**Background**

We build machine-tending cells for machine shops and small foundries. Each cell needs a floor-mounted six-axis industrial robot arm that moves parts between machine, fixture and pallet. The fence, drive cabinet and floor plate of the cell exist already. Our own fitters install and repair the arms at the customers' works. We need 800 arms a year.

**Goals**

- Carry 10 kg at the tool flange, with the load's centre of mass up to 100 mm in front of it.
- Reach 1,537 mm from the first, vertical axis to the wrist centre, where the farthest fixture stands.
- Turn the three main axes at 120°/s, the next two at 260°/s and the tool at 400°/s.
- Swing through at least 300° about the vertical axis.
- Return to a taught point within ±0.2 mm.
- Bring 6 bar air to a gripper.
- Let a fitter change any motor without taking the arm apart.

**Constraints**

- Mass at most 300 kg, the limit of our installation hoist.
- Floor plate: four M20 anchors. The rear pair is 436 mm apart and the front pair 360 mm, with 380 mm between the pairs. The first axis stands midway between the pairs.
- Tool flange to ISO 9409-1-50-4-M6.
- The cabinet supplies 200 V three-phase motor power and 24 V for brakes. Its power and signal leads end in size 10 B heavy-duty hoods.
- Coolant mist and metal dust, 5 to 40 °C, two shifts a day.
- The arm works inside a fence. If switches and brakes fail, mechanical stops must still end a runaway of any main axis at full speed and load.
- Works cost of the arm, without cabinet, at most EUR 11,000.

**Design reasoning**

**What hangs on the shoulder**

The stretched arm sets the loads. With its centre of mass 100 mm ahead of a flange that is itself 100 mm from the wrist centre, the load bends the wrist with 98 N × 0.2 m, about 20 N m, or 21 with the hand. About the elbow it makes 98 × 0.97 = 95 N m. I estimate up to 155 more for forearm, wrist and elbow housing, so the elbow needs 250 N m.

The plain layout puts the elbow's motor and reducer at the elbow. They weigh 6.5 and 9.6 kg. At the end of a 730 mm lower arm that adds 16 × 9.81 × 0.73 = 115 N m to the shoulder, which must also hold the forearm's 250. With the rest, about 370, the shoulder would need 735 N m.

So I put both drives on the turret, one on each cheek. The left one turns the lower arm. The right one turns a crank, and a rod parallel to the lower arm carries its motion to the elbow. The forearm's moment then goes down the rod, and the shoulder keeps only the weight at the elbow: 43 kg × 9.81 × 0.73 = 308 N m, plus about 60 for arm and rod. That fits a 412 N m reducer, if the estimated masses hold.

The linkage costs some reach. The elbow lies 115 mm below the forearm's centre line, 770 mm behind the wrist centre. A fully straight arm would reach 1,559 mm, but the rod's lever would shrink to 18 mm. I stop the forearm 28° short of the lower arm's line. That leaves 72 mm of lever and gives 50 + 1,487 = 1,537 mm. At the elbow drive's peak of 1,000 N m the rod then carries 1,000 / 0.072 = 14 kN. It is 32 mm thick and cranked 12 mm sideways, so its shank sees 17 MPa of direct stress and 52 of bending, where the iron yields at about 300. The eyes have only 6.5 mm of wall round their bearings, and their stress is still to be worked out. The 25 mm rod pin stands out 20 mm from the crank to the eye's middle. That gives 14 kN × 20 mm / 1,534 mm³, about 180 MPa, so it is quenched and tempered 42CrMo4.

**One gear train, three times**

The cost aim and the fitters' spares both favour one motor and one set of ratios for all three main axes: a 1.2 kW, 3.8 N m servo with brake, spur gears of 26, 99 and 53 teeth, and a cycloidal reducer of 71:1, which is hollow on the vertical axis. The side axes gear down 145:1. The motor could give 550 N m, so the reducer sets the limit. At 120°/s the motor turns at 2,895 rpm of its 3,000. The 7.8 N m brake holds over 1,100 N m at the link.

A toothed belt would be cheaper than the idler gear. On the vertical axis, though, it would encircle the harness, and changing it would mean drawing the harness out. On the side axes a broken belt would let the arm fall past its brake. The gears run in closed oil baths, case-hardened and ground.

**Three motors behind one forearm**

Bend and twist motors in the wrist would be within the elbow's torque. But each is 168 mm long, and the hand would carry their plugs into the coolant. I put all three wrist motors behind the forearm. The roll motor turns the whole forearm through a hollow 79:1 reducer. The other two drive a tube shaft and a central shaft inside it, then mitre gears and short belts outside the fork's cheeks.

The bend axis ends in a 100:1 strain-wave unit rated 31 N m against the 21 needed. The tool axis has a 50:1 unit. Both reducers come last, so backlash upstream is divided by their ratios.

The central shaft is 8 mm thick and turns at 400 / 6 × 50 = 3,330 rpm. Carried only at its ends, 614 mm apart, it would whirl at about 2,500. Two needle bearings inside the tube cut the longest span to 307 mm, which lifts that fourfold.

**Iron below, aluminium above**

Base, turret, crank and rod are ductile iron. Lower arm, elbow housing, fork and hand are A356. I estimate 275 kg in all, with about 12 kg in the lower arm's casting. In iron that piece would be 20 kg heavier and add 20 × 9.81 × 0.28 = 55 N m at the shoulder, which has only 40 to spare. It would also use up most of the margin to 300 kg.

At 800 a year I choose sand casting for all of these. It gives cored hollows without dies to pay off, and asks for draft, 3 mm of stock on machined faces and openings that hold the cores. The forearm is drawn 6061 tube, 96 mm outside and 54 inside, turned at the ends. Flat covers, lids and brackets are laser-cut sheet, with one bend at most. Shafts, sleeves and pins are turned.

Elbow and rod eyes each run on two 32005 tapered roller bearings. Their spacers are turned too long and ground to the gap measured on each pivot. That is handwork, but it takes out play that the tool would magnify.

**Wires that twist**

The harness rises through the hollow first axis. Between a clip in the base and one above the turret, 575 mm of wires, thin cables and air hose lie loose, so each twists by itself through ±170°. A fixed steel tube keeps them off the fast shaft. The wrist branch climbs inside the lower arm and arches outside to the wrist motors. A 4 mm air hose runs with it to two valves on the elbow housing.

**Ending a runaway**

On the first axis a dog on the turret meets a soft 24 mm steel pin. At nominal yield the pin bends at 24³ / 6 × 345 / 61 mm = 13 kN. Real bar is stronger, so I count on 15. About 12 mm of bending takes the 175 J I estimate with the motor off. If it still drives at 1,000 N m, it adds 6 kN, and the pin must bend about 20 mm. The pin is then renewed. The lower arm meets a polyurethane buffer at each end, and the crank's horns meet two more on the lower arm. At peak torque I estimate 190 J for the rear buffer, which takes 275, and 135 for the front one, which takes 140 in half its height. That leaves little to spare, so a test must show whether the front one has to grow. The crank's two take 90 J each; the energy of its runaway has yet to be calculated.

**Building and mending it**

The arm is built upward: base and swivel reducer, turret, crank side, lower arm side, elbow and rod, forearm, then the fork with both long shafts already in it, the hand and the wrist motors. The harness follows, plugs first, and then the covers that close its ways. Each motor comes off whole by four screws, which a straight driver reaches along flutes in its cap. The fitter first props what the motor's brake was holding, and drains the bath where the opening lies below the oil level. The swivel motor comes out only after the rear buffer and its seat, which overhang one of its screws. The roll and bend pinions must pass the other wheels, whose teeth are first turned into line.

**Check against the brief**

- 10 kg, 100 mm ahead: met for static load at wrist and elbow on the estimated masses. The bend axis has 21 of 31 N m and the elbow 250 of 410. The shoulder's 370 of 410 isn't sure until the parts it carries are weighed. Acceleration at full load is to be tested.
- Reach: met, 1,537 mm.
- Speeds: met by gearing. The bend motor is closest, at 4,960 of 5,000 rpm when the forearm rolls too.
- Swing: met, 340°.
- ±0.2 mm: to be tested.
- Air to the gripper: the line is there; whether its outer loops follow the wrist's full travel is to be tested.
- Motor change: met for the side and twist motors, and for the swivel motor once the rear buffer is off. Drawing the roll and bend pinions past the other wheels is to be tested.
- 300 kg: estimated 275, to be weighed.
- Anchors, tool flange, supply and hoods: met, with holes 436 and 360 mm apart and 380 between the pairs, four M6 on 50 mm, 200 V motors, 24 V brakes and size 10 B sockets.
- Mist, dust and temperature: to be tested.
- Two shifts a day: not shown; reducers, bearings, belts and twisting wires need a life calculation.
- Stops: to be tested on all three main axes, once the energy of the crank's runaway is calculated.
- Cost: not costed; the parts must be priced before release. The shared main motors, sand castings, tube forearm and flat sheet pieces serve it.

I accept some weak spots. The elbow's range depends on the lower arm: at any one position the crank has only 122°. The open linkage can trap a hand, so the fence is essential. The outer cable loops are exposed. Bent fully to 135°, the tool flange passes the fork's as-cast wedge by only 0.3 mm. That I don't accept, as sand castings vary by more: the wedge must be slimmed, and the first castings must be checked there. The mitre gears need shimming by hand.

Another I don't accept: like plugs of the wrist motors differ only by lead length and colour rings, and if they are crossed after a motor change, the wrist may run away beside the fitter. So the repair instructions demand that after such a change each wrist motor is first run alone, with its torque limited, the fence closed and nobody inside.

design.py (build123d, millimetres) builds the pieces and their assembly, and ends with product, the parts list, where each made piece names the folder of its shop programs. Its other words: bodies: what moves as one, the first standing still; joins: how the copies of a body hold; joints: a tree, each at 0 in the pose drawn; loops: pins that close a linkage; couples: gears, screws, belts and cables; order: each copy with the way it comes from, and how far; show: about six seconds of the product at work; stands: false if it is held, hung or bolted down; mounted: what a wall, door or bench holds; carries: the load of its use; yearly: how many are made in a year; spec: the ratings, loads, sizes and flows of such a product; drives: what moves each axis; tools: tool points with their payload; harnesses: wires and cables with their ends, holds and runs, cut to length. Part 1 of 4:

FILE: design.py
"""Six-axis industrial arm with a parallel link: 10 kg, and 1,537 mm from axis 1 to the wrist centre."""

import math
from collections import defaultdict, namedtuple
from contextlib import contextmanager
from functools import cache

from build123d import *


# ---------------------------------------------------------------- Skeleton
SHOULDER_X, SHOULDER_Z = 50, 525
ARM_LENGTH = 730
FOREARM_Z, FOREARM_LENGTH = 115, 770
FLANGE_X = 100
TAIL = (-165, -6)  # the rod's pins, from the shoulder axis and from the elbow axis
ROD_Y = -32.2
SWIVEL, LEAN, DIP, BEND = 35, -30.5, 19.5, -18
SHOULDER_RANGE, LINK_RANGE = (-94, 146), (-62, 60)  # the lower arm from upright; the crank from the lower arm
OVERRUN = 1  # degrees past either range, where a switch trips and a buffer is met

# Link frames: x forward, y to the robot's left, z up.
TURRET = Rot(0, 0, 90 + SWIVEL)
SHOULDER = TURRET * Pos(SHOULDER_X, 0, SHOULDER_Z)
ARM = SHOULDER * Rot(0, LEAN, 0)
CRANK = SHOULDER * Rot(0, DIP, 0)
ROD = CRANK * Pos(TAIL[0], ROD_Y, TAIL[1]) * Rot(0, LEAN - DIP, 0)
ELBOW = ARM * Pos(0, 0, ARM_LENGTH) * Rot(0, DIP - LEAN, 0)
WRIST = ELBOW * Pos(FOREARM_LENGTH, 0, FOREARM_Z)
HAND = WRIST * Rot(0, BEND, 0)

# Work planes, named for the side of a link that they face.
UP = Plane.XY
DOWN = Plane((0, 0, 0), (1, 0, 0), (0, 0, -1))
LEFT = Plane((0, 0, 0), (1, 0, 0), (0, 1, 0))
RIGHT = Plane((0, 0, 0), (1, 0, 0), (0, -1, 0))
FRONT = Plane((0, 0, 0), (0, 1, 0), (1, 0, 0))
BACK = Plane((0, 0, 0), (0, -1, 0), (-1, 0, 0))

STOCK, DRAFT = 3, 1.5  # machining allowance and draft of the castings
PLAY, WIDE_PLAY = 0.04, 0.14  # off a sliding shaft or pilot; off a milled pilot over 100
K5, H7 = 0.006, 0.01  # onto a ground journal; onto a bore that slides on a shaft
TIGHT, SNUG = 0.03, 0.012  # off the seat of a bearing cup or seal, or onto a pin in iron; off the seat of a small ball bearing
GRIP = 0.06  # onto a steel shaft that is pressed into aluminium
LEAD_IN = 0.5
EDGE_BREAK = 0.4  # round the castings' milled faces where a hand meets them; drawn square
STOUT, PLATE, THIN, SHIM = 5, 3, 2, 1  # sheet steel
PITCH = {3: 0.5, 4: 0.7, 5: 0.8, 6: 1, 8: 1.25, 10: 1.5, 12: 1.75}
CLEAR = {3: 3.4, 4: 4.5, 5: 5.5, 6: 6.6, 8: 9, 10: 11, 12: 13.5}
CENTRE = [(0, 0)]
MODULE, BACKLASH = 1.5, 0.05  # of every gear; each of a pair is thinned by the backlash

# A turned shape: from `start` along z, steps of (diameter, z where it ends) outside and inside.
Round = namedtuple("Round", "start outside inside edge", defaults=((), LEAD_IN))
# A machined feature, cut from `top` down to `bottom` of its work plane at the points `at`.
# face: the rectangle between two corners; land, side: the hull of circles; bore, seat (H7, with a lead-in): from a `core` hole; mouth: a lead-in alone;
# groove: in a bore; drill, spot (flat-bottomed), ream, tap.
Cut = namedtuple("Cut", "name kind d top bottom at core pitch", defaults=(CENTRE, 0, None))


def polar(radius, angle, centre=(0, 0)):
    return centre[0] + radius * math.cos(math.radians(angle)), centre[1] + radius * math.sin(math.radians(angle))


def ring(pcd, count, first=0, centre=(0, 0)):
    return [polar(pcd / 2, first + 360 * k / count, centre) for k in range(count)]


def corners(dx, dy, centre=(0, 0)):
    return [(centre[0] + i * dx / 2, centre[1] + j * dy / 2) for i, j in ((1, 1), (-1, 1), (-1, -1), (1, -1))]


def oblong(width, height, radius, centre=(0, 0)):
    """The corner circles of a rounded rectangle."""
    return [(x, y, radius) for x, y in corners(width - 2 * radius, height - 2 * radius, centre)]


def outward(a, b):
    """The angle of the normal to the straight that a hull has between two of its circles."""
    return math.degrees(math.atan2(b[1] - a[1], b[0] - a[0]) - math.acos((a[2] - b[2]) / math.dist(a[:2], b[:2])))


def moved(points, by):
    return [(x + by[0], y + by[1]) for x, y in points]


def span(shape):
    return shape.start, shape.outside[-1][1]


def tip(teeth):
    return MODULE * (teeth + 2)


def centres(first, second):
    return MODULE * (first + second) / 2


def toothed(shape, d):
    """Where a Round has the step of that diameter."""
    k = [size for size, z in shape.outside].index(d)
    return shape.outside[k - 1][1] if k else shape.start, shape.outside[k][1]


def end_thread(shape):
    """The thread on a Round's last step, which runs out 2 short of the shoulder."""
    return shape.outside[-1][1], shape.outside[-2][1] + 2


def facing(name, z, low, high, stock=STOCK):
    return Cut(name, "face", 0, z + stock, z, [low, high])


def eased(hole):
    """A hole that lies open to the hand, with its mouth chamfered."""
    return hole, hole._replace(kind="mouth")


def port(name, top, bottom, at):
    """An M10x1 thread for an oil plug."""
    return Cut(name, "tap", 10, top, bottom, at, pitch=1)


def spanner_flats(across, top, bottom):
    return [Cut("spanner flat", "side", 0, top, bottom, [(x, side * (across / 2 + 10), 10) for x in (-across - 3, across + 3)]) for side in (1, -1)]


def gauge_hole(face, at):
    """Under the forearm and wrist: a two-pin gauge enters the holes on both sides of a joint only at its zero"""
    return DOWN, [Cut("zero gauge hole", "ream", 4, face + 1, face - 6, [at])]


CLIPS = {"Large clip": 17, "Small clip": 12, "Hose clip": 9, "Lead clip": 7, "Valve clip": 6}  # bores of the cushioned harness clips
LOCK_WASHER, EARTH_LUG, EARTH_NUT = 1, 1, 5.2  # thicknesses on an earth screw or stud
Buffer = namedtuple("Buffer", "d height stud length")
LINK_BUFFER, FRONT_BUFFER, REAR_BUFFER = Buffer(32, 20, 8, 10), Buffer(40, 20, 8, 10), Buffer(50, 25, 10, 20)  # take 90, 140 and 275 J in half their height
SnapRing = namedtuple("SnapRing", "groove edge thickness")  # diameters: of the groove's floor, and of the free edge
SW_8, SB_22, SB_47 = SnapRing(7.6, 10.2, 1), SnapRing(22.6, 19.1, 1), SnapRing(48.2, 43.6, 1.5)
O_CORD, O_DEPTH, O_WIDTH = 1.5, 1.15, 2  # O-rings are squeezed by 23% and fill 77% of their grooves
SWITCH_LENGTH, SWITCH_GAP = 45, 2  # the overrun switches are sure to sense steel at 3.2
DATUM, ZERO = 9, 8  # a stepped pin through a link's datum hole into the zero hole of the link before it masters axes 1 to 3

# ---------------------------------------------------------------- Motors and main gear trains
Servo = namedtuple("Servo", "frame flange pilot pcd screw shaft collar reach key end body length cap nose nose_r nose_turn")
MAIN_MOTOR = Servo(frame=100, flange=12, pilot=95, pcd=115, screw=8, shaft=19, collar=4, reach=34, key=6, end=8, body=92, length=140, cap=30, nose=44, nose_r=42, nose_turn=0)
WRIST_MOTOR = Servo(frame=60, flange=7, pilot=50, pcd=70, screw=5, shaft=14, collar=4, reach=30, key=5, end=6, body=68, length=138, cap=30, nose=10, nose_r=30, nose_turn=90)
ROLL_MOTOR = WRIST_MOTOR._replace(length=172, nose=26, nose_r=36, nose_turn=-105)
PLUG_PITCH, PLUG_LENGTH, PLUG_WELL = 24, 30, 16  # each motor's two sealed plugs

# On axes 1 to 3 the motor's pinion drives the reducer's wheel through an idler, in a bath of ISO VG 150 oil.
# Every joint face round a bath takes liquid gasket
MOTOR_TEETH, IDLER_TEETH, INPUT_TEETH, MAIN_WIDTH = 26, 99, 53, 16
IDLER_CENTRES, PINION_CENTRES = centres(INPUT_TEETH, IDLER_TEETH), centres(IDLER_TEETH, MOTOR_TEETH)
MOTOR_CENTRES = IDLER_CENTRES + PINION_CENTRES
CHEEK_GEARS, SWIVEL_GEARS = 145, 236  # where the teeth begin
MOTOR_PINION = Round(MAIN_MOTOR.collar, [(32, 13), (tip(MOTOR_TEETH), 35)], [(MAIN_MOTOR.shaft, 35)])
# The hub keeps its full wall over the keyway; only a short land, through which the keyway opens, meets the 6005's inner ring
SHOULDER_WHEEL = Round(136, [(40, CHEEK_GEARS), (tip(INPUT_TEETH), CHEEK_GEARS + MAIN_WIDTH), (40, 177), (29.5, 178)], [(25, 178)])
SHOULDER_KEY = 6
GUIDE_BEARING_Z, GUIDE_SEAL_Z = 241.5, 248  # one ground bore of the swivel wheel holds the oil seal and the bearing that centres the guide tube in it
SWIVEL_WHEEL = Round(232, [(74, SWIVEL_GEARS), (tip(INPUT_TEETH), SWIVEL_GEARS + MAIN_WIDTH)], [(50, GUIDE_BEARING_Z), (55 - SNUG, 252)])
SWIVEL_WHEEL_SCREWS = ring(65, 6)
SWIVEL_WHEEL_CUTS = [(UP, [Cut("screw holes", "drill", CLEAR[4], *span(SWIVEL_WHEEL)[::-1], SWIVEL_WHEEL_SCREWS)])]
IDLER_GEAR = Round(0, [(tip(IDLER_TEETH), MAIN_WIDTH)], [(30 - SNUG, 7), (27, 9), (30 - SNUG, MAIN_WIDTH)])
IDLER_CUTS = [(UP, [Cut("lightening holes", "drill", 25, MAIN_WIDTH, 0, ring(96, 9))])]
IDLER_LIFT, PIN_HEAD, PIN_FOOT = 8, 21, 16
IDLER_SPACER = Round(-IDLER_LIFT, [(PIN_HEAD - 0.6, 0)], [(17.1, 0)], 0.3)
IDLER_PIN = Round(-27, [(PIN_FOOT + TIGHT, -IDLER_LIFT), (17 - H7, MAIN_WIDTH + 0.1), (PIN_HEAD - PLAY, 34)])
IDLER_PIN_CUTS = [(UP, [Cut("puller thread", "tap", 8, 34, 24)])]


def idler_seat(top, gears, at):
    seat = gears - IDLER_LIFT
    return Cut("idler pin seat", "spot", PIN_HEAD - 0.15, top, seat, [at]), Cut("idler pin hole", "ream", PIN_FOOT, seat, gears + IDLER_PIN.start - 1, [at])


# ---------------------------------------------------------------- Reducers: sealed units with their own output bearings
Reducer = namedtuple("Reducer", "case output input case_screws output_screws")
SWIVEL_REDUCER = Reducer(Round(90, [(182 - WIDE_PLAY, 100), (222, 114), (182, 160)], [(150, 117.9), (164, 142.1), (150, 160)]),
                         Round(92, [(150 - WIDE_PLAY, 118), (164 - WIDE_PLAY, 142), (150 - WIDE_PLAY, 170)], [(56.1, 117.9), (68.1, 142.1), (56.1, 170)]),
                         Round(92, [(56, 118), (68, 142), (56, 219), (73, 232), (50 - PLAY, 237)], [(46, 237)]), ring(204, 12, 15), ring(116, 6))
SHOULDER_REDUCER = Reducer(Round(78, [(160 - WIDE_PLAY, 122), (190, 134)], [(128, 91.9), (142, 114.1), (128, 134)]),
                           Round(72, [(128 - WIDE_PLAY, 92), (142 - WIDE_PLAY, 114), (128 - WIDE_PLAY, 135)], [(0, 84), (32.1, 91.9), (44.1, 114.1), (32.1, 135)]),
                           Round(86, [(32, 92), (44, 114), (32, 136), (25 - PLAY, 177), (25, 189)]), ring(175, 12, 15), ring(98, 6))
ROLL_REDUCER = Reducer(Round(98, [(120, 108), (96 - PLAY, 134)], [(80.1, 111.9), (88.1, 128.1), (80.1, 134)]),
                       Round(97, [(80, 112), (88, 128), (80, 140), (56 - PLAY, 143)], [(32.1, 111.9), (44.1, 128.1), (32.1, 143)]),
                       Round(90, [(43, 96), (32, 112), (44, 128), (32, 138)], [(30, 93.5), (22, 138)]), ring(108, 8, 22.5), ring(67, 6))
BEND_REDUCER = Reducer(Round(26, [(63 - PLAY, 42), (79, 58), (40, 67)], [(48.1, 28.9), (54.1, 35.1), (48.1, 49), (44.1, 57.5), (16, 61), (19, 67)]),
                       Round(21, [(20 - PLAY, 24), (48, 29), (54, 35), (48, 37), (44, 57)], [(0, 30), (19, 36), (43, 57)]),
                       Round(30.5, [(8, 36.5), (10, 50), (42.9, 56), (10, 60.9), (8, 67.1), (11, 67.6), (8 - PLAY / 2, 75.7)], edge=0.2), ring(71, 8, 22.5), ring(34, 8)[1:])
BEND_INPUT_BEARINGS = (30, 61)
TWIST_REDUCER = Reducer(Round(26, [(28, 48), (40 - PLAY, 54), (62, 78)], [(12.1, 62), (46.1, 67.9), (48.1, 74.1), (46.1, 78)]),
                        Round(62.1, [(46, 68), (48, 74), (46, 84), (12 - PLAY, 87)], [(12.1, 72), (0, 87)]),
                        Round(12, [(8 + K5, 24), (12, 71)]), ring(54, 8, 22.5), ring(22, 6))

# ---------------------------------------------------------------- Base and connector box
FOOT_R, FOOT_HEIGHT = 30, 45
BASE_R, BASE_TOP, BASE_WALL, BASE_ROOF = 222, 98, 22, 74
BASE_SEAT, BASE_BACK = 100, 262
ANCHORS = [(180, 190), (-180, 190), (-218, -190), (218, -190)]  # for M20 anchor bolts
FLOOR_PLATE_D, FLOOR_PLATE_Z = 432, 7
FLOOR_SCREWS = ring(418, 4, 45)
TUNNEL = (70, 62)  # the harness's way into the box
TUNNEL_TOP, TUNNEL_CLIP = 90, (-17.5, -238)
# The turret's flag covers the switch from 171 degrees, and its dog meets the stop pin at 172. The pin is ductile: it bends at 15 kN,
# which the reducer bears, takes the 175 J of a runaway in 12 mm, and is then renewed
STOP_AT, SWITCH_AT, SWITCH_NUT_Z = (0, 164), (0, 135), BASE_SEAT - 5
FLAG_AT, DOG_Z, STOP_TOP = (-123, 0), 146, 174
STOP_PIN = Round(56, [(24 + TIGHT, BASE_SEAT), (24 - PLAY, DOG_Z), (18, STOP_TOP)], edge=1)
SWIVEL_DATUM_R, SWIVEL_DATUM_ANGLES = 135, (-40, 40, 200)  # the pin enters at 0, -80 and 120 degrees
BOX_SIZE, BOX_Z, BOX_MOUTH, BOX_WALL = (356, 164), 84, 327, 7
BOX_SCREWS = corners(124, 44, (0, 46))
BOX_PORT, BOND_AT = (0, 39), [(78, 46), (-78, 46)]  # the earths of the plate and of the arm are each screwed through the box into the base
PLATE_SCREWS = corners(336, 144, (0, BOX_Z)) + [(x, BOX_Z + 72) for x in (-50, 88)]
SOCKETS = [(-97, 92), (-40, 104), (17, 104)]  # user, power, signal: heavy-duty size 10 B
SOCKET_CUTOUT, SOCKET_HOLES = (35, 65), (32, 83)
AIR_AT, EARTH_AT, AIR_UNIT_AT = (-134, 112), (151, 58), (297, 112)
AIR_UNIT_SCREWS, LATCH_Z = ring(42, 2), 33
EARTH_STUD, EARTH_STUD_OUT = 35, 14  # its length, and how far it stands out of the plate
GLAND, GLAND_LENGTH = Plane(Pos(0, -22, 54) * Rot(45, 0, 0)), 36  # a hood's gland leans 45 degrees out, so that its lead reaches the floor in a wide bend
BATTERY_AT, BATTERY_COVER, BATTERY_WINDOW = (106, 108), (124, 54), (98, 44)
BATTERY_SCREWS, BATTERY_STRIP = corners(112, 40), oblong(15, 82, 3, (-54.5, -14))
SOCKET_SCREWS = [p for centre in SOCKETS for p in corners(*SOCKET_HOLES, centre)]
CONNECTOR_PLATE_THREADS = {4: SOCKET_SCREWS + moved(BATTERY_SCREWS, BATTERY_AT), 6: [EARTH_AT]}
BOARD_SIZE, BOARD_CORNER, BOARD_THICKNESS, BOARD_HOLES, BOARD_SPACER = (92, 40), 2, 1.6, corners(82, 30), 10
BOARD_RESTS = [(-7, side * 15) for side in (1, -1)]  # they back the board where its cell is pushed in
CELL_AT, CELL_PEGS = (-26, 8), [(-23.25, 14), (23.25, 2)]
BASE_JIG = [(UP, [Cut("reducer tapping holes", "drill", 8 - PITCH[8], BASE_SEAT + STOCK, BASE_ROOF, SWIVEL_REDUCER.case_screws[::2]),
                  Cut("clip hole", "drill", CLEAR[5], TUNNEL_TOP, TUNNEL[1], [TUNNEL_CLIP])])]
BASE_CUTS = [
    (DOWN, [facing("sole", 0, (-252, -226), (252, 266)),
            Cut("floor plate recess", "bore", FLOOR_PLATE_D + 2, 0, -FLOOR_PLATE_Z, core=396),
            Cut("anchor pilot holes", "drill", CLEAR[8], 0, -FOOT_HEIGHT, [(x, -y) for x, y in ANCHORS]),
            Cut("floor plate threads", "tap", 5, -FLOOR_PLATE_Z, -FLOOR_PLATE_Z - 11, FLOOR_SCREWS)]),
    (UP, [Cut("reducer face", "land", 0, BASE_SEAT + STOCK + 1, BASE_SEAT, [(0, 0, 114)]),
          facing("stop pad", BASE_SEAT, (-34, 116), (34, 192)),
          Cut("reducer pilot", "seat", 182, BASE_SEAT, BASE_ROOF - 1, core=174),
          Cut("reducer threads", "tap", 8, BASE_SEAT, BASE_SEAT - 18, SWIVEL_REDUCER.case_screws),
          Cut("stop socket", "ream", 24, BASE_SEAT, STOP_PIN.start, [STOP_AT]),
          Cut("switch nut seat", "spot", 24, BASE_SEAT, SWITCH_NUT_Z, [SWITCH_AT]),
          Cut("switch thread", "tap", 12, SWITCH_NUT_Z, BASE_ROOF - 3, [SWITCH_AT], pitch=1),
          Cut("zero hole", "ream", ZERO, BASE_TOP, BASE_TOP - 12, [polar(SWIVEL_DATUM_R, 90 + SWIVEL_DATUM_ANGLES[0])])]),
    (UP, [*eased(Cut("anchor seats", "spot", 42, FOOT_HEIGHT, FOOT_HEIGHT - 2, ANCHORS)), *eased(Cut("anchor holes", "spot", 22, FOOT_HEIGHT - 2, -0.5, ANCHORS))]),
    (RIGHT, [facing("box face", BASE_BACK, (-95, -4), (95, 95)),
             Cut("box threads", "tap", 8, BASE_BACK, BASE_BACK - 16, BOX_SCREWS), Cut("earth thread", "tap", 6, BASE_BACK, BASE_BACK - 14, BOND_AT)])]
BOX_CUTS = [
    (RIGHT, [facing("rim", BOX_MOUTH, (-180, 0), (180, 168)),
             Cut("screw seats", "spot", 18, BASE_BACK + 11, BASE_BACK + 8, BOX_SCREWS),
             Cut("screw holes", "drill", CLEAR[8], BASE_BACK + 8, BASE_BACK, BOX_SCREWS),
             Cut("earth seat", "spot", 16, BASE_BACK + 11, BASE_BACK + 9, BOND_AT), Cut("earth hole", "drill", CLEAR[6], BASE_BACK + 9, BASE_BACK, BOND_AT),
             Cut("harness port", "bore", 46, BASE_BACK + 10, BASE_BACK - 0.5, [BOX_PORT]),
             Cut("plate threads", "tap", 6, BOX_MOUTH, BOX_MOUTH - 15, PLATE_SCREWS)]),
    (LEFT, [facing("mounting pad", -BASE_BACK, (-92, -92), (92, -6))]),
    (BACK, [Cut("air unit pad", "bore", 54, 179, 176, [AIR_UNIT_AT]),
            Cut("air unit threads", "tap", 4, 176, 166, moved(AIR_UNIT_SCREWS, AIR_UNIT_AT))])]

# ---------------------------------------------------------------- Turret and shoulder housings
NECK_R, SKIRT_Z, BOWL_Z, DECK_Z, LID_Z = 126, 103, 168, 240, 270
TURRET_FLOOR, TURRET_PARTING = (170, 188), 228
SWIVEL_MOTOR_R, SWIVEL_MOTOR_ANGLE, SWIVEL_BOSS_R = 200, 140, 70
SWIVEL_MOTOR_AT = polar(SWIVEL_MOTOR_R, SWIVEL_MOTOR_ANGLE)
SWIVEL_IDLER_AT = polar(IDLER_CENTRES, SWIVEL_MOTOR_ANGLE + math.degrees(math.acos((IDLER_CENTRES**2 + SWIVEL_MOTOR_R**2 - PINION_CENTRES**2) / (2 * IDLER_CENTRES * SWIVEL_MOTOR_R))))
CHEEK_IDLER_AT, IDLER_ROOM_R, CORE_GAP = (IDLER_CENTRES, 0), 82, 6  # gears keep this far from cored faces
SWIVEL_MOTOR_TURN = 180
DECK = [(0, -14, 100), (0, 14, 100), (-45, 118, 44), (*SWIVEL_MOTOR_AT, SWIVEL_BOSS_R + 4), (*SWIVEL_IDLER_AT, IDLER_ROOM_R + 13), (-96, -46, 44)]
DECK_TOP, DECK_DRAFT, DECK_EARTH = LID_Z - 2, 3, (-189, 58)


def flank(corner, along, z, turn):
    """A clip's seat on the deck's flat side that follows this corner; unturned, the clip hangs down."""
    x, y, radius = DECK[corner]
    side = Pos(x, y, TURRET_PARTING) * Rot(0, 0, outward(DECK[corner], DECK[corner + 1])) * Pos(radius, along) * Rot(0, 90 - DECK_DRAFT, 0)
    return Plane(side * Pos(TURRET_PARTING - z, 0) * Rot(0, 0, turn))


# The main motors' leads drop from the bracket's left side, and pass under the rod's sweep in these clips
LEAD_CLIPS = {"shoulder": flank(2, 80, 242, 200), "swivel": flank(3, 32, 238, 25), "crank": flank(4, 45, 246, -15)}
CHEEK_R, LOBE_R, CHEEK_BOSS_R = 130, 85, 108
CHEEK_IN, CHEEK_STEP, CHEEK_OUT = 107, 134, 165
HUB_R, HUB_BOSS_R = 122, 95
MOTOR_LINE = -95  # from the shoulder axis to the side motors, in the turret's x-z plane
CHEEKS = {side: Plane((SHOULDER_X, 0, SHOULDER_Z), (polar(1, MOTOR_LINE)[0], 0, polar(1, MOTOR_LINE)[1]), (0, side, 0)) for side in (-1, 1)}
DOME_ANGLES = range(90, 271, 36)
RECESS_ANGLES = [*DOME_ANGLES, 78, -78, 78, -78]
HOUSING_SCREWS = [polar(114, angle) for angle in DOME_ANGLES] + [(x, side * y) for x, y in ((76, 100), (148, 84)) for side in (1, -1)]
LOBE_SCREWS = [(MOTOR_CENTRES + 72, 0)]
DATUM_R, DOWEL_SPREAD = 109, 55
HOUSING_DOWELS = [polar(DATUM_R, side * DOWEL_SPREAD) for side in (1, -1)]  # reamed right through: their inner ends are the zero holes
HOUSING_PLATE = 175
# A cheek's cover: rows of (height, radius, skirt's centre, skirt's radius), the cap's face, the seats of screws and oil filler, and the corners of its hollow.
Dome = namedtuple("Dome", "rows top seat filler hollow")
HIGH_DOME = Dome([(162, 128, MOTOR_CENTRES, 83), (178, 127, MOTOR_CENTRES - 4, 82), (196, 121, 150, 78), (212, 110, 88, 75), (226, 93, 42, 72), (236.5, 75.5, 14, 68.5)],
                 235, 181, 222, [(93, 204, 14), (66, 223, 10), (35, 223, 6)])
LOW_DOME = Dome([HIGH_DOME.rows[0], (178, 125, MOTOR_CENTRES - 4, 82), (188, 110, 140, 77), (198, 93, 72, 72), (207.5, 75.5, 14, 68.5)],
                206, 177, 198, [(94, 182, 6), (66, 195, 8), (34, 195, 6)])
CAP_D, CAP_SCREWS = 136, ring(112, 3, 60)
FILLER_AT = polar(84, 126)
EAR_AT, EAR_R, EAR_TOP = (28, -128), 18, 216
LID_D, LID_SCREWS, LID_FILLER = 190, ring(176, 6, 30), (45, -35)
LID_TOP = LID_Z + STOUT
GUIDE_TRACK, GUIDE_FLOAT = 45 - H7, 1.5  # the lid and the two screws leave the tube this much room to follow its bearing
GUIDE_TUBE = Round(80, [(42, GUIDE_BEARING_Z - 2), (GUIDE_TRACK, LID_TOP), (70, LID_TOP + 4)], [(38, LID_TOP + 4)], 1)
GUIDE_SCREWS = ring(59, 2, 90)
GUIDE_CUTS = [(UP, [Cut("screw holes", "drill", 4 + GUIDE_FLOAT, LID_TOP + 4, LID_TOP, GUIDE_SCREWS)])]
MAST_Y, MAST_SCREWS = 16, [(-41, 42), (-56, 42)]  # the harness bracket on the lid
MAST_FOOT, MAST_BEND = 53, STOUT + 8  # the toe, and the outside of the bend
MAST_OUTLINE = [(-68, LID_TOP + MAST_BEND), (-33, LID_TOP + MAST_BEND), (-33, 345), (-8, 374), (-8, 400), (-132, 400), (-132, 376), (-68, 320)]
MAST_CLIPS = [(-17.5, 388), (-118, 388)]
SHOULDER_AXIS = Pos(SHOULDER_X, 0, SHOULDER_Z)
SHOULDER_ENDS = (SHOULDER_RANGE[0] - OVERRUN, SHOULDER_RANGE[1] + OVERRUN)
# The lower arm's back and front each meet a buffer, which ends a runaway alone, before switch and brake can act. At full speed and load
# the rear one takes 115 J with the motor off and 190 J at peak torque, in 11 mm; the front one 100 and 135 J
REAR_STRIKE, FRONT_STRIKE = (-42, 77, 144), (69, 30, 276)
REAR_SEAT = 8  # a steel seat bears the rear buffer where it is wider than its shelf
BUFFER_SEAT = Round(0, [(REAR_BUFFER.d + 2, REAR_SEAT)], [(CLEAR[REAR_BUFFER.stud], REAR_SEAT)])
SHOULDER_STOPS = [Plane(SHOULDER_AXIS * Rot(0, lean, 0) * Pos(x - way * height, y, z) * Rot(0, 90 * way, 0))
                  for lean, (x, y, z), height, way in zip(SHOULDER_ENDS, (REAR_STRIKE, FRONT_STRIKE), (REAR_BUFFER.height + REAR_SEAT, FRONT_BUFFER.height), (1, -1))]
LIFTING_EYES = [Plane(SHOULDER_AXIS * Rot(0, -42, 0) * Rot(0, 0, turn) * Pos(0, 152, CHEEK_R - 1.5)) for turn in (0, 180)]
EYE_PAD = [(0, 0, 13), (12, 15, 1), (-12, 15, 1)]  # stock under each eye bolt's collar, milled off with its seat
SWITCH_LINE, SWITCH_SEAT = 222, 160  # the overrun switch in the left rib looks at two steel studs in the hub's rim
SHOULDER_SWITCH = Plane(SHOULDER_AXIS * Pos(0, 94, 0) * Rot(0, 90 - SWITCH_LINE, 0))
TURRET_DATUMS = [polar(SWIVEL_DATUM_R, angle) for angle in SWIVEL_DATUM_ANGLES]
CHEEK_PORTS, SWIVEL_DRAIN = [(150, 46), (150, -46), (244, 20), (244, -20)], (0, 198)  # oil level and drain plugs
TURRET_JIG = [(UP, [Cut("datum holes", "ream", DATUM, LID_Z, 160, TURRET_DATUMS)]),
              *[(plane, [Cut("oil port tapping holes", "drill", 9, 125, CHEEK_IN, CHEEK_PORTS)]) for plane in CHEEKS.values()]]


def eye_seat(cheek):
    """A flat on the cheek's rim, cut by the side of an end mill."""
    ends = [cheek.to_local_coords(LIFTING_EYES[0].from_local_coords((x, 0, 10))) for x in (-32, 32)]
    return Cut("eye bolt seat", "side", 0, CHEEK_OUT + STOCK, CHEEK_STEP, [(end.X, end.Y, 10) for end in ends])


TURRET_CUTS = [
    (DOWN, [Cut("reducer pilot", "seat", 150, -165, -TURRET_FLOOR[0], core=92)]),
    (UP, [Cut("lid face", "land", 0, LID_Z + STOCK, LID_Z, [(0, 0, LID_D / 2 + 2)]),
          Cut("motor face", "land", 0, LID_Z + STOCK, LID_Z, [(*SWIVEL_MOTOR_AT, SWIVEL_BOSS_R)]),
          Cut("motor pilot", "seat", MAIN_MOTOR.pilot, LID_Z, LID_Z - 5, [SWIVEL_MOTOR_AT], 86),
          *idler_seat(LID_Z, SWIVEL_GEARS, SWIVEL_IDLER_AT),
          Cut("idler pin head hole", "ream", PIN_HEAD, LID_Z, SWIVEL_GEARS + MAIN_WIDTH - 2, [SWIVEL_IDLER_AT]),
          Cut("motor threads", "tap", 8, LID_Z, LID_Z - 16, ring(MAIN_MOTOR.pcd, 4, SWIVEL_MOTOR_TURN + 45, SWIVEL_MOTOR_AT)),
          Cut("lid threads", "tap", 5, LID_Z, LID_Z - 14, LID_SCREWS),
          Cut("screw seats", "spot", 20, TURRET_FLOOR[1] + 3, TURRET_FLOOR[1], SWIVEL_REDUCER.output_screws),
          Cut("screw holes", "drill", CLEAR[12], TURRET_FLOOR[1], TURRET_FLOOR[0], SWIVEL_REDUCER.output_screws)]),
    *[(plane, [Cut("cheek face", "land", 0, CHEEK_OUT + 5, CHEEK_OUT, [(0, 0, CHEEK_R + 4), (MOTOR_CENTRES, 0, LOBE_R + 4)]),
               eye_seat(plane),
               Cut("reducer flange face", "bore", 176, 126, 122, core=150),
               Cut("reducer flange room", "bore", 192, CHEEK_OUT, 122, core=184),
               Cut("reducer pilot", "seat", 160, 122, CHEEK_IN - 1, core=150),
               *idler_seat(CHEEK_GEARS, CHEEK_GEARS, CHEEK_IDLER_AT),
               Cut("reducer threads", "tap", 8, 122, CHEEK_IN - 3, SHOULDER_REDUCER.case_screws),
               Cut("housing threads", "tap", 8, CHEEK_OUT, CHEEK_OUT - 18, HOUSING_SCREWS + LOBE_SCREWS),
               Cut("dowel and zero holes", "ream", ZERO, CHEEK_OUT, CHEEK_IN - 1, HOUSING_DOWELS)]) for plane in CHEEKS.values()]]
TURRET_THREADS = [*[(plane, [port("oil ports", 125, CHEEK_IN - 2, CHEEK_PORTS)]) for plane in CHEEKS.values()], (FRONT, [port("oil drain", NECK_R, 100, [SWIVEL_DRAIN])]),
                  *[(plane, [Cut("buffer thread", "tap", buffer.stud, 0, -13)]) for plane, buffer in zip(SHOULDER_STOPS, (REAR_BUFFER, FRONT_BUFFER))],
                  *[(plane, [Cut("eye bolt thread", "tap", 10, 0, -19)]) for plane in LIFTING_EYES],
                  *[(plane, [Cut("clip thread", "tap", 5, 0, -10)]) for plane in LEAD_CLIPS.values()],
                  (UP, [Cut("earth thread", "tap", 4, DECK_TOP, DECK_TOP - 8, [DECK_EARTH])]),
                  (SHOULDER_SWITCH, [Cut("switch thread", "tap", 12, SWITCH_SEAT, HUB_R + 4, pitch=1)])]


def dome_cuts(dome, *more):
    return [(DOWN, [facing("joint face", -CHEEK_OUT, (-132, -132), (MOTOR_CENTRES + 86, EAR_R - EAR_AT[1] + 1)),
                    Cut("screw holes", "drill", CLEAR[8], -CHEEK_OUT, -dome.seat, HOUSING_SCREWS + LOBE_SCREWS),
                    Cut("motor threads", "tap", 8, -CHEEK_OUT, -HOUSING_PLATE - 6, ring(MAIN_MOTOR.pcd, 4, 45, (MOTOR_CENTRES, 0))),
                    Cut("idler pin room", "spot", PIN_HEAD + 1, -CHEEK_OUT, -CHEEK_GEARS - span(IDLER_PIN)[1] - 0.5, [CHEEK_IDLER_AT]),
                    Cut("dowel holes", "ream", 8.02, -CHEEK_OUT, -CHEEK_OUT - 11, HOUSING_DOWELS)]),
            (UP, [facing("cap face", dome.top, (-84, -84), (96, 84), 2 * STOCK),
                  Cut("motor face", "bore", 136, HOUSING_PLATE + STOCK + 1, HOUSING_PLATE, [(MOTOR_CENTRES, 0)], 86),
                  Cut("motor pilot", "seat", MAIN_MOTOR.pilot, HOUSING_PLATE, CHEEK_OUT - 0.5, [(MOTOR_CENTRES, 0)], 86),
                  Cut("bearing way", "bore", 54, dome.top, 191),
                  Cut("bearing seat", "seat", 47 - SNUG, 191, 178),
                  Cut("hub way", "bore", 42, 178, 172),
                  Cut("lobe screw recess", "spot", 15, 190, HOUSING_PLATE, LOBE_SCREWS),
                  Cut("filler seat", "spot", 20, dome.top + 2, dome.filler, [FILLER_AT]), port("filler thread", dome.filler, dome.hollow[0][1] - 4, [FILLER_AT]),
                  Cut("cap threads", "tap", 4, dome.top, dome.top - 8, CAP_SCREWS), *more])]


HOUSING_CUTS = dome_cuts(
    HIGH_DOME, Cut("screw recesses", "spot", 26, 226, HIGH_DOME.seat, HOUSING_SCREWS),
    *[Cut("recess mouth", "side", 0, EAR_TOP, HIGH_DOME.seat, [(*polar(26, angle, at), 13), (*at, 13)]) for at, angle in zip(HOUSING_SCREWS, RECESS_ANGLES)])
CRANK_COVER_CUTS = dome_cuts(LOW_DOME, Cut("screw seats", "spot", 26, 200, LOW_DOME.seat, HOUSING_SCREWS))

# ---------------------------------------------------------------- Lower arm, crank and rod
HUB_IN, HUB_SEAT, HUB_STEP, HUB_OUT = 52, 72, 80, 104
HEAD_R, HEAD_HALF, HEAD_CONE, HEAD_CORE = 40, 32, 27, 34  # a lip seal lies between each cone and the head's face
ARM_ROWS = [(20, -42, 76, 56, 102), (120, -42, 76, -28, 102), (588, -29, 55, -49, 85), (622, -29, 50, -29, 29), (ARM_LENGTH, -29, 36, -28, 28)]  # z, back, front, right, left
ARM_ROOM = [(10, -31, 65, -17, 48), (104, -31, 65, -17, 48), (140, -31, 64, -17, 90), (578, -18, 44, -37, 74), (596, -18, 36, -20, 50)]  # the neck above it is solid
ARM_SLOPE = math.degrees(math.atan2(ARM_ROWS[2][1] - ARM_ROWS[1][1], ARM_ROWS[2][0] - ARM_ROWS[1][0]))
ARM_BACK = Plane(Pos(ARM_ROWS[2][1], 0, ARM_ROWS[2][0]) * Rot(0, ARM_SLOPE, 0) * BACK.location * Pos(-22, -50))  # at the middle of the cover
ARM_WINDOW = oblong(32, 58, 14, (-22, 539))  # the plugs pass it
ARM_COVER, ARM_COVER_SCREWS = (60, 70), [(-24, 9), (24, 9)]
# The harness enters the cover by a slot, and leaves the arm in a grommet that grips it clear of the window's rim
GROMMET_AT, GROMMET_HOLE, GROMMET_SLOT = (0, 15), 20, 13
GROMMET = Round(-4, [(26, 0), (GROMMET_HOLE, THIN), (26, THIN + 4)], [(11.5, THIN + 4)], 1)
NECK_CLIP, NECK_EAR = (-56, 646), (22, 32)
ROOT_CLIP, ROOT_EARTH, ROOT_CLIP_X = (-8, 62), (8, 62), 28
LINK_ENDS = (LINK_RANGE[0] - OVERRUN, LINK_RANGE[1] + OVERRUN)
LUG_AT, LUG_HALF = (-66, 172), 12  # the lug whose two buffers the crank's horns meet
LINK_STOPS = [FRONT.shift_origin((0, *LUG_AT)).offset(LUG_HALF), BACK.shift_origin((0, *LUG_AT)).offset(LUG_HALF)]
LINK_SWITCH, LINK_SWITCH_SEAT = (0, 134), 27
STUDS = [Plane(Pos(0, SHOULDER_SWITCH.origin.Y, 0) * Rot(0, 90 - SWITCH_LINE - lean + way * 3, 0)) for lean, way in zip(SHOULDER_ENDS, (1, -1))]
ROD_NIPPLES, ROD_NIPPLE_SEAT = [(0, 14), (0, ARM_LENGTH - 14)], 32
EYE_R, EYE_HALF, ROD_D = 30, 17.5, 32
ROD_LINE = [(0, 0), (0, 125), (12, 210), (12, ARM_LENGTH - 210), (0, ARM_LENGTH - 125), (0, ARM_LENGTH)]  # cranked sideways: (y, z)
ROD_LUG, ROD_LUGS = (8, 22, 1), (70, ARM_LENGTH - 70)  # clamping lugs, milled off flush with the shank
LEVER_OUT, BOSS_R = 78, 34
PIVOT = (25, 47, 15)  # tapered roller bearing 32005
SHIELD = 0.3  # the steel sealing ring outside each of them
PIN_WAY = 42  # between the elbow's cups; a spacer's collar centres it there until the pin is in
EYE_LAND, HEAD_LAND = EYE_HALF - PIVOT[2], HEAD_CONE - PIVOT[2]  # from a pivot's middle to its cups
# The gap between a pivot's cones comes out up to 0.7 over its drawn size. So each spacer is turned this much too long, and is then
# ground to the gap that is measured on its own pivot, less 0.03 of preload
SPACER_STOCK = 0.9
EYE_SPACER, ELBOW_SPACER = (Round(-half, [(31, -collar), (bore - 0.6, collar), (31, half)], [(25.1, half)], 0.3) for half, collar, bore in ((EYE_LAND, 1.5, SB_47.edge), (HEAD_LAND, 2, PIN_WAY)))
ROD_PIN = Round(8, [(33, -ROD_Y - EYE_HALF - SHIELD), (25 - PLAY / 2, 75), (20, 88)])
ROD_PIN_CUTS = [(DOWN, spanner_flats(24, -ROD_PIN.start, -ROD_PIN.start - 5))]
ELBOW_SHAFT = Round(-80, [(52, -74), (35 + GRIP, -HEAD_CONE), (25 - PLAY / 2, 66), (20, 79)])
ELBOW_SLEEVE = Round(HEAD_CONE, [(35 + GRIP, 69)], [(25, 69)])
ELBOW_SCREWS = ring(43, 3, 90)
ELBOW_SHAFT_CUTS = [(DOWN, [Cut("screw holes", "drill", CLEAR[4], 80, 74, ELBOW_SCREWS)])]
HUB_CUTS = [Cut("reducer room", "bore", 164, HUB_OUT + 1, HUB_SEAT + 4, core=154),
            Cut("room floor", "bore", 140, HUB_STEP + 1, HUB_SEAT + 4),
            Cut("reducer pilot", "seat", 128, HUB_SEAT + 4, HUB_SEAT)]
HUB_THREADS = Cut("reducer threads", "tap", 12, HUB_SEAT, HUB_IN - 10, SHOULDER_REDUCER.output_screws)


def head_cuts(z):
    return [Cut("head face", "bore", 84, HEAD_HALF + STOCK + 1, HEAD_HALF, [(0, z)], PIN_WAY),
            Cut("bearing and seal seat", "seat", PIVOT[1] - TIGHT, HEAD_HALF, HEAD_LAND, [(0, z)], PIN_WAY)]


def grease_way(face, bottom, at):
    return [Cut("grease way", "drill", 3, face, bottom, at), Cut("nipple thread", "tap", 6, face + 0.5, face - 8, at)]


ARM_CUTS = [
    (RIGHT, [Cut("switch nut seat", "spot", 24, LINK_SWITCH_SEAT + 3, LINK_SWITCH_SEAT, [LINK_SWITCH]),
             Cut("shaft way", "bore", PIN_WAY, HEAD_HALF + STOCK + 1, -HEAD_HALF - STOCK - 1, [(0, ARM_LENGTH)], HEAD_CORE), *head_cuts(ARM_LENGTH)]),
    (LEFT, [*HUB_CUTS, *head_cuts(-ARM_LENGTH)])]
ARM_DATUMS = [polar(DATUM_R, MOTOR_LINE + side * DOWEL_SPREAD) for side in (1, -1)]
ARM_JIG = [(RIGHT, [Cut("datum holes", "ream", DATUM, 2 - HUB_STEP, -HUB_OUT - 1, ARM_DATUMS), Cut("clip hole", "drill", CLEAR[6], 1 - NECK_EAR[0], -NECK_EAR[1], [NECK_CLIP])])]
ARM_THREADS = [(LEFT, [HUB_THREADS]), (RIGHT, [Cut("switch thread", "tap", 12, LINK_SWITCH_SEAT, 14, [LINK_SWITCH], pitch=1)]),
               (BACK, [Cut("clip thread", "tap", 5, -ROOT_CLIP_X, -ROOT_CLIP_X - 11, [ROOT_CLIP]), Cut("earth thread", "tap", 4, -ROOT_CLIP_X, -ROOT_CLIP_X - 10, [ROOT_EARTH]),
                       Cut("nipple thread", "tap", 6, HEAD_R, PIN_WAY / 2 + 1, [(0, ARM_LENGTH)])]),
               (ARM_BACK, [Cut("cover threads", "tap", 4, 0, -8, ARM_COVER_SCREWS)]),
               (LINK_STOPS[0], [Cut("buffer thread", "tap", 8, 0, -2 * LUG_HALF - 3)]),
               *[(plane, [Cut("stud thread", "tap", 12, HUB_R, HUB_R - 13.5)]) for plane in STUDS]]
CRANK_DATUMS = [ARM_DATUMS[0], *(polar(DATUM_R, MOTOR_LINE - DOWEL_SPREAD + dip) for dip in (30, -90))]  # the pin enters at 0, 30 and -90 degrees
CRANK_JIG = [(RIGHT, [Cut("datum holes", "ream", DATUM, HUB_OUT, HUB_STEP - 3, CRANK_DATUMS)])]
CRANK_CUTS = [
    (LEFT, [facing("inner face", -HUB_IN, (-205, -105), (205, 100), STOCK + 2), Cut("pin bore", "seat", 25, -HUB_IN, -HUB_STEP - 1, [(TAIL[0], -TAIL[1])])]),
    (RIGHT, [*HUB_CUTS, Cut("nut seat", "bore", 40, LEVER_OUT + STOCK, LEVER_OUT, [TAIL])])]
CRANK_THREADS = [(RIGHT, [HUB_THREADS])]


def eye_faces(eyes):
    return Cut("eye faces", "bore", 72, EYE_HALF + STOCK + 1, EYE_HALF, eyes)


# One bore, finished right through from one side, holds both cups of an eye; they bear on two snap rings
LEFT_EYES, RIGHT_EYES = ([(0, 0), (0, side * ARM_LENGTH)] for side in (-1, 1))
RING_IN, RING_OUT = EYE_LAND - SB_47.thickness, EYE_LAND + 0.1
ROD_CUTS = [(LEFT, [eye_faces(LEFT_EYES), Cut("bearing seats", "seat", PIVOT[1] - TIGHT, EYE_HALF, -EYE_HALF - 0.5, LEFT_EYES),
                    *[Cut("snap ring grooves", "groove", SB_47.groove, top, bottom, LEFT_EYES) for top, bottom in ((RING_OUT, RING_IN), (-RING_IN, -RING_OUT))]]),
            (RIGHT, [eye_faces(RIGHT_EYES), Cut("far mouths", "mouth", PIVOT[1] - TIGHT, EYE_HALF, 0, RIGHT_EYES)])]
ROD_THREADS = [(BACK, grease_way(ROD_NIPPLE_SEAT, 13, ROD_NIPPLES))]

# ---------------------------------------------------------------- Elbow housing, wrist drives and forearm
FOREARM_AXIS = Plane((0, 0, FOREARM_Z), (0, 0, 1), (1, 0, 0))
FOREARM_REAR = Plane((0, 0, FOREARM_Z), (0, 0, 1), (-1, 0, 0))
CASE_R, CASE_BORE, CASE_FACE, NOSE_R, NOSE_END = 85, 148, 70, 57, 280
JAW_IN, JAW_OUT, TAIL_OUT = 35, 80, 95
JAW_OUTLINE = [(0, -33), (92, -34), (124, -5), (190, 57), (74, 57), (70, 26), (0, 26)]
TAIL_OUTLINE = [(20, -14, 38), (*TAIL, 30), (-66, -24, 34)]
CASE_SCREWS = ring(159, 6, 30)
VALVE_PADS, VALVE_PAD_Y = [(152, 124), (256, 124)], 61
VALVE_BRACKET, VALVE_SCREWS = [(137, 110), (274, 110), (360, 190), (176, 190), (137, 172)], [(196, 182), (256, 182)]
TAIL_PAD_Z, TAIL_SCREWS, TAIL_CLIP = 33, [(-134, -68), (-116, -68)], (-190, -24)
OIL_LEVEL_AT, OIL_LEVEL_SEAT, CASE_FILLER = (96, FOREARM_Z), CASE_R - 2, (84, 0)  # the spur gears' oil bath
CASE_CLIP, CASE_CLIP_Z = (100, 0), FOREARM_Z + CASE_R
WRIST_MOTOR_FACE = 45
PINION_TEETH, WHEEL_TEETH, GEAR_WIDTH = 30, 34, 8
GEAR_CENTRES, PINION_D, WHEEL_D = centres(PINION_TEETH, WHEEL_TEETH), tip(PINION_TEETH), tip(WHEEL_TEETH)
GEAR_PLANE = {"twist": 57, "bend": 67, "roll": 77}
MOTOR_ANGLE = {"bend": 120, "twist": 0, "roll": 240}
PINIONS = {axis: Round(WRIST_MOTOR_FACE + WRIST_MOTOR.collar, [(26, z), (PINION_D, z + GEAR_WIDTH), (26, 85)][:2 if axis == "roll" else 3], [(WRIST_MOTOR.shaft, 76), (20, 85)]) for axis, z in GEAR_PLANE.items()}

KEYWAY_ROOM = 0.1  # onto a wrist pinion's keyway, which is hardened as broached; the end screw clamps the pinion, so the key does not work in it
SMALL_FLAT, LARGE_FLAT = 3.2, 7.6  # from the axis to the driving flat of an 8 and a 17 mm shaft
# Both long shafts are located in the wrist alone. Here they float as the aluminium arm grows, 0.2 in 30 K: the tube shaft in a needle bearing,
# the central shaft with its ball bearing, whose outer ring slides in the motor plate
TUBE_NEEDLE, TUBE_NEEDLE_Z, END_FLOAT = (20, 26, 10), 78.5, 1
WHEELS = {"twist": Round(55.2, [(10, 57), (WHEEL_D, 65)], [(6, 65)], 0.2),
          "bend": Round(67, [(WHEEL_D, 75), (20, 78)], [(28, 70), (15, 78)], 0.3),
          "roll": Round(77, [(WHEEL_D, 85), (44, 90), (30 - PLAY, 93)], [(23.5, TUBE_NEEDLE_Z), (TUBE_NEEDLE[1] - TIGHT, 93)], 0.3)}
ROLL_WHEEL_SCREWS = ring(36, 4)
ROLL_WHEEL_CUTS = [(DOWN, [Cut("screw seats", "spot", 6, -77, -82, ROLL_WHEEL_SCREWS), Cut("screw holes", "drill", CLEAR[3], -82, -90, ROLL_WHEEL_SCREWS)])]
MOTOR_PLATE = Round(WRIST_MOTOR_FACE, [(2 * CASE_R - 2, 62), (2 * CASE_R, CASE_FACE), (CASE_BORE + 2 - WIDE_PLAY, CASE_FACE + 3)], [(0, 55), (CASE_BORE - 1, CASE_FACE + 3)])
MOTOR_PLATE_CUTS = [
    (DOWN, [Cut("screw holes", "drill", CLEAR[5], -WRIST_MOTOR_FACE, -CASE_FACE, CASE_SCREWS)]),
    (DOWN, [Cut("motor pilots", "seat", WRIST_MOTOR.pilot, -WRIST_MOTOR_FACE, -55.5, ring(2 * GEAR_CENTRES, 3)),
            Cut("motor threads", "tap", 5, -WRIST_MOTOR_FACE, -57, [p for a in MOTOR_ANGLE.values() for p in ring(WRIST_MOTOR.pcd, 4, a + 45, polar(GEAR_CENTRES, a))])]),
    (UP, [Cut("sliding bearing seat", "seat", 19 + H7, 55, 49 - END_FLOAT)])]
FORK_FACE = -160
FOREARM_D = 96
FOREARM = Round(140, [(79, 256), (80, NOSE_END + 2), (FOREARM_D, FOREARM_LENGTH + FORK_FACE)], [(56, 145), (54, FOREARM_LENGTH + FORK_FACE - 6), (56, FOREARM_LENGTH + FORK_FACE)])
FORK_SCREWS = corners(77, 20)
FOREARM_CLIP, NOSE_CLIP = 560, (250, FOREARM_Z)
FOREARM_CUTS = [(LEFT, [Cut("clip thread", "tap", 5, FOREARM_D / 2, FOREARM_D / 2 - 11, [(0, -FOREARM_CLIP)])]),
                (BACK, gauge_hole(FOREARM_D / 2, (0, NOSE_END + 12))[1]),
                (DOWN, [Cut("reducer threads", "tap", 5, -140, -154, ROLL_REDUCER.output_screws)]),
                (UP, [Cut("wrist threads", "tap", 6, FOREARM_LENGTH + FORK_FACE, FOREARM_LENGTH + FORK_FACE - 15, FORK_SCREWS)])]
ELBOW_CUTS = [
    (LEFT, [*eased(Cut("shaft head room", "bore", 53, CASE_R, 74)), Cut("shaft bore", "seat", 35, 74, JAW_IN - 1),
            Cut("bracket pads", "spot", 22, VALVE_PAD_Y + STOCK + 1, VALVE_PAD_Y, [(x, -z) for x, z in VALVE_PADS]),
            Cut("shaft threads", "tap", 4, 74, 62, ELBOW_SCREWS),
            Cut("bracket threads", "tap", 6, VALVE_PAD_Y, VALVE_PAD_Y - 11, [(x, -z) for x, z in VALVE_PADS]),
            Cut("tail face", "bore", 50, -HUB_IN + STOCK + 1, -HUB_IN, [(TAIL[0], -TAIL[1])])]),
    (RIGHT, [*eased(Cut("nut room", "bore", 46, CASE_R, 68)), Cut("sleeve bore", "seat", 35, 68, JAW_IN - 1),
             *eased(Cut("tail nut room", "bore", 46, TAIL_OUT, LEVER_OUT, [TAIL])), Cut("pin bore", "seat", 25, LEVER_OUT, HUB_IN - 0.5, [TAIL]),
             Cut("plug seat", "spot", 18, CASE_R + 1, OIL_LEVEL_SEAT, [OIL_LEVEL_AT]), port("oil level and drain", OIL_LEVEL_SEAT, 71, [OIL_LEVEL_AT]),
             Cut("bracket pad", "side", 0, JAW_OUT, HUB_IN, [(-158, TAIL_PAD_Z + 10, 10), (-92, TAIL_PAD_Z + 10, 10)])]),
    (FOREARM_AXIS, [facing("nose", NOSE_END, (-60, -60), (60, 60), STOCK + 1), Cut("bearing and seal seat", "seat", 100 - TIGHT, NOSE_END, 260, core=86)]),
    (FOREARM_REAR, [Cut("joint face", "land", 0, -CASE_FACE + STOCK + 2, -CASE_FACE, [(0, 0, CASE_R + 1)]),
                    Cut("gear room", "land", 0, -CASE_FACE, -108, [(0, 0, CASE_BORE / 2)]),
                    Cut("plate pilot", "seat", CASE_BORE + 2, -CASE_FACE, -CASE_FACE - 4, core=CASE_BORE),
                    Cut("reducer pilot", "seat", 96, -108, -136, core=86),
                    Cut("reducer threads", "tap", 5, -108, -120, ROLL_REDUCER.case_screws)])]
ELBOW_THREADS = [(RIGHT, [Cut("clip thread", "tap", 5, VALVE_PAD_Y, VALVE_PAD_Y - 11, [NOSE_CLIP])]),
                 (FOREARM_REAR, [Cut("plate threads", "tap", 5, -CASE_FACE, -CASE_FACE - 12, CASE_SCREWS)]),
                 (UP, [Cut("bracket threads", "tap", 5, TAIL_PAD_Z, TAIL_PAD_Z - 11, TAIL_SCREWS), Cut("clip thread", "tap", 5, CASE_CLIP_Z, CASE_CLIP_Z - 7.5, [CASE_CLIP]),
                       port("oil filler", CASE_CLIP_Z, CASE_CLIP_Z - 13, [CASE_FILLER])]),
                 gauge_hole(NOSE_R + 0.5 - FOREARM_Z, (NOSE_END - 36, 0))]

# ---------------------------------------------------------------- Wrist
TWIST_APEX, BEND_APEX = -75, -124  # where the long shafts' mitre pairs meet
MITRE_TEETH, MITRE_FACE, MITRE_HUB_R, SET_SCREW_AT = 20, 6, 11, (0, 19.5)
# Each mitre gear bears through a shim pack on a located bearing or shoulder. The packs are stacked to the measured distances from the apex,
# and changed until the pair shows 0.05 to 0.15 of backlash at its pulley
MITRE_BACK, HOLLOW_BACK, PACK, THICK_PACK = 23, 29, 1, 2.5
FORK_IN, FORK_OUT, COVER_TOP = 33, 42, 62
COVER_TAIL_R, COVER_WALL = 31, 4
# A side of the fork: its mitre apex, how far its belt stands out, its cover's radius and its idler. The bend belt runs outside the reducer
Side = namedtuple("Side", "plane apex rise radius idler")
TWIST_DRIVE, BEND_DRIVE = Side(LEFT, TWIST_APEX, 0, 45, (-41, 11.4)), Side(RIGHT, BEND_APEX, 22, 48, (-66, 6.2))
TUBE_END = FOREARM_LENGTH + BEND_APEX - 12
TUBE_RACE = (17, 20, 16)  # a hardened and ground ring on each journal of the tube shaft, on which its needles and lip seals run
WHEEL_SHOULDER, TUBE_SHOULDER = span(WHEELS["bend"])[1], FOREARM_LENGTH + FORK_FACE - 4  # the rings' outer ends
TUBE_SHAFT = Round(67, [(17 + K5, WHEEL_SHOULDER + TUBE_RACE[2]), (20, TUBE_SHOULDER - TUBE_RACE[2]), (17 + K5, TUBE_END)], [(11, TUBE_END)])
NEEDLE, NEEDLE_DEPTH = (8, 12, 12), 136  # two needle bearings deep in the tube lift the central shaft's whirling speed over 10,000 rpm
CENTRAL_SEAL = (*NEEDLE[:2], 3)  # one outside each of them shuts the tube
NEEDLE_SEATS = [(NEEDLE[1], NEEDLE_DEPTH + 1), (NEEDLE[1] + 0.2, NEEDLE_DEPTH - NEEDLE[2] - CENTRAL_SEAL[2])]  # diameter and depth, from each end
CENTRAL_END = FOREARM_LENGTH + TWIST_APEX - 12
CENTRAL_SHAFT = Round(49, [(6 + K5, 55), (8, CENTRAL_END)], edge=0.3)


def o_groove(bore, z):
    return bore - 2 * O_DEPTH, z - O_WIDTH / 2, z + O_WIDTH / 2


# The shaft carrier is a flanged cartridge in the fork, with a shouldered seat for each long shaft's bearing. Its lengths run back from the wrist centre
GEAR_WAY, CARRIER_D, CARRIER_FLANGE = 33, 40, 53
SPIGOT_END = 4 - FORK_FACE
CARRIER_END, RETAINER_END = SPIGOT_END + 4, SPIGOT_END + 7
CENTRAL_BEARING, TUBE_BEARING = MITRE_BACK + THICK_PACK - TWIST_APEX, HOLLOW_BACK + PACK - BEND_APEX
CENTRAL_SHOULDER = CENTRAL_BEARING + 7
SHAFT_CARRIER = Round(MITRE_BACK - TWIST_APEX, [(CARRIER_D - PLAY, SPIGOT_END), (CARRIER_FLANGE, CARRIER_END)],
                      [(22 - SNUG, CENTRAL_SHOULDER), (19, CENTRAL_SHOULDER + 2), (GEAR_WAY, TUBE_BEARING), (35 + H7, CARRIER_END)])
CARRIER_GROOVE, CARRIER_RING_GROOVE = o_groove(CARRIER_D, 148), (SB_22.groove, CENTRAL_BEARING - SB_22.thickness, CENTRAL_BEARING + 0.1)
CENTRAL_GROOVE = (SW_8.groove, FOREARM_LENGTH - CENTRAL_SHOULDER - SW_8.thickness, FOREARM_LENGTH - CENTRAL_SHOULDER + 0.1)
BEARING_RETAINER = Round(SPIGOT_END, [(35 - PLAY, CARRIER_END), (CARRIER_FLANGE, RETAINER_END)], [(TUBE_NEEDLE[1] - TIGHT, SPIGOT_END + 5), (22, RETAINER_END)])
RETAINER_SCREWS = [polar(23.5, angle) for angle in (0, 110, 250)]  # uneven, so that the carrier's window can only face the bend mitre
CARRIER_CUTS = [(UP, [Cut("screw holes", "drill", CLEAR[3], CARRIER_END, SPIGOT_END, RETAINER_SCREWS)]),
                (RIGHT, [Cut("mitre window", "bore", d, top, bottom, [(0, -BEND_APEX)], 4) for d, top, bottom in ((34, CARRIER_D / 2, 12), (28.5, 12, 8))])]
CARRIER_PORTS = [(plane, [Cut("grease way", "drill", 5, CARRIER_D / 2, GEAR_WAY / 2 - 1, [(0, -BEND_APEX)])]) for plane in (FRONT, BACK)]
RETAINER_CUTS = [(UP, [Cut("screw holes", "drill", CLEAR[3], RETAINER_END, CARRIER_END, RETAINER_SCREWS)])]
CIRCLIP_GROOVE = (16.2, 68.9, 70)  # DIN 471 17: diameter, from, to
FLAT_LENGTH = 11
TUBE_FLATS = [(TUBE_SHAFT.start, WHEEL_SHOULDER), (TUBE_END - FLAT_LENGTH, TUBE_END)]
CENTRAL_FLATS = [(CENTRAL_SHAFT.outside[0][1], 65), (CENTRAL_END - FLAT_LENGTH, CENTRAL_END)]
FLANGE_TOP, SLEEVE_TOP = 44, 45
SLEEVE_FOOT, CROSS_SEAL_Z, SLEEVE_RING_Z = MITRE_BACK + PACK, 32, 37  # a lip seal between a cartridge's bearings and an O-ring round it keep the belts dry
SLEEVE_D, TRUNNION_D = 35, 48
SLEEVE_GROOVE, TRUNNION_GROOVE = (o_groove(d, SLEEVE_RING_Z) for d in (SLEEVE_D, TRUNNION_D))
HAND_BEARING_Z, HAND_SEAL_Z, HAND_TRACK = 19.5, 27, 37  # the bend body's bearing lies behind a lip seal


def sleeve_bores(rise):
    return [(19 - SNUG, SLEEVE_FOOT + 6), (14, CROSS_SEAL_Z + rise), (16 - TIGHT, SLEEVE_TOP - 6 + rise), (19 - SNUG, SLEEVE_TOP + rise)]


def sleeve(side):
    return Round(SLEEVE_FOOT, [(SLEEVE_D - PLAY, FORK_OUT), (50, FLANGE_TOP), (28, SLEEVE_TOP + side.rise)], sleeve_bores(side.rise))


TRUNNION = Round(HAND_BEARING_Z, [(35 - PLAY / 2, HAND_SEAL_Z), (HAND_TRACK, FORK_IN), (TRUNNION_D - PLAY, FORK_OUT), (62, FLANGE_TOP), (28, SLEEVE_TOP)], [(25, SLEEVE_FOOT), *sleeve_bores(0)])
SLEEVE_SCREWS, TRUNNION_SCREWS = ring(43, 3, 60), ring(55, 4, 45)
SLEEVE_CUTS = [(UP, [Cut("screw holes", "drill", CLEAR[3], FLANGE_TOP, FORK_OUT, SLEEVE_SCREWS)])]
TRUNNION_CUTS = [(UP, [Cut("screw holes", "drill", CLEAR[3], FLANGE_TOP, FORK_OUT, TRUNNION_SCREWS)]),
                 (DOWN, [Cut("set screw notch", "bore", 12, -HAND_BEARING_Z, -HAND_BEARING_Z - 3.5, [(15, 0)], 2)])]
PULLEY_TEETH, PULLEY_D, PULLEY_FLANGE_D = 24, 22.2, 26  # 3GT
WRIST_BELT_Z, PULLEY_TOP = 47.5, 54
PULLEY = Round(45.6, [(PULLEY_FLANGE_D, 47), (PULLEY_D, PULLEY_TOP)], edge=0.3)
CROSS_FLAT = (12, 12 + FLAT_LENGTH)


def pulley_flat(side):
    return 47 + side.rise, PULLEY_TOP - 0.3 + side.rise


def pulley_thread(side):
    return Cut("pulley thread", "tap", 3, pulley_flat(side)[1], pulley_flat(side)[0])


def cross_shaft(side):
    return Round(CROSS_FLAT[0], [(8 + K5, SLEEVE_TOP + side.rise), (11, PULLEY.start + side.rise), (8 - PLAY / 2, pulley_flat(side)[1])], edge=0.2)


IDLER_D, THROW = 19, 1.5  # turning an eccentric takes up 0.7 of belt either way


def eccentric(side):
    return Round(FORK_OUT, [(14, 46.5 + side.rise), (10, WRIST_BELT_Z + side.rise), (8 - PLAY / 2, 53.3 + side.rise)], edge=0.2)


def eccentric_cuts(side):
    return [(DOWN, [Cut("screw hole", "drill", 3.2, -FORK_OUT, -PULLEY_TOP - side.rise, [(THROW, 0)]), *spanner_flats(12, -FORK_OUT, -47)])]


BODY_R, BODY_NOSE = 31, 54
TOOL_FLANGE = Round(84, [(63, FLANGE_X)], [(12, 94), (31.5, FLANGE_X)])  # ISO 9409-1-50-4-M6
TOOL_SCREWS = ring(50, 4, 45)
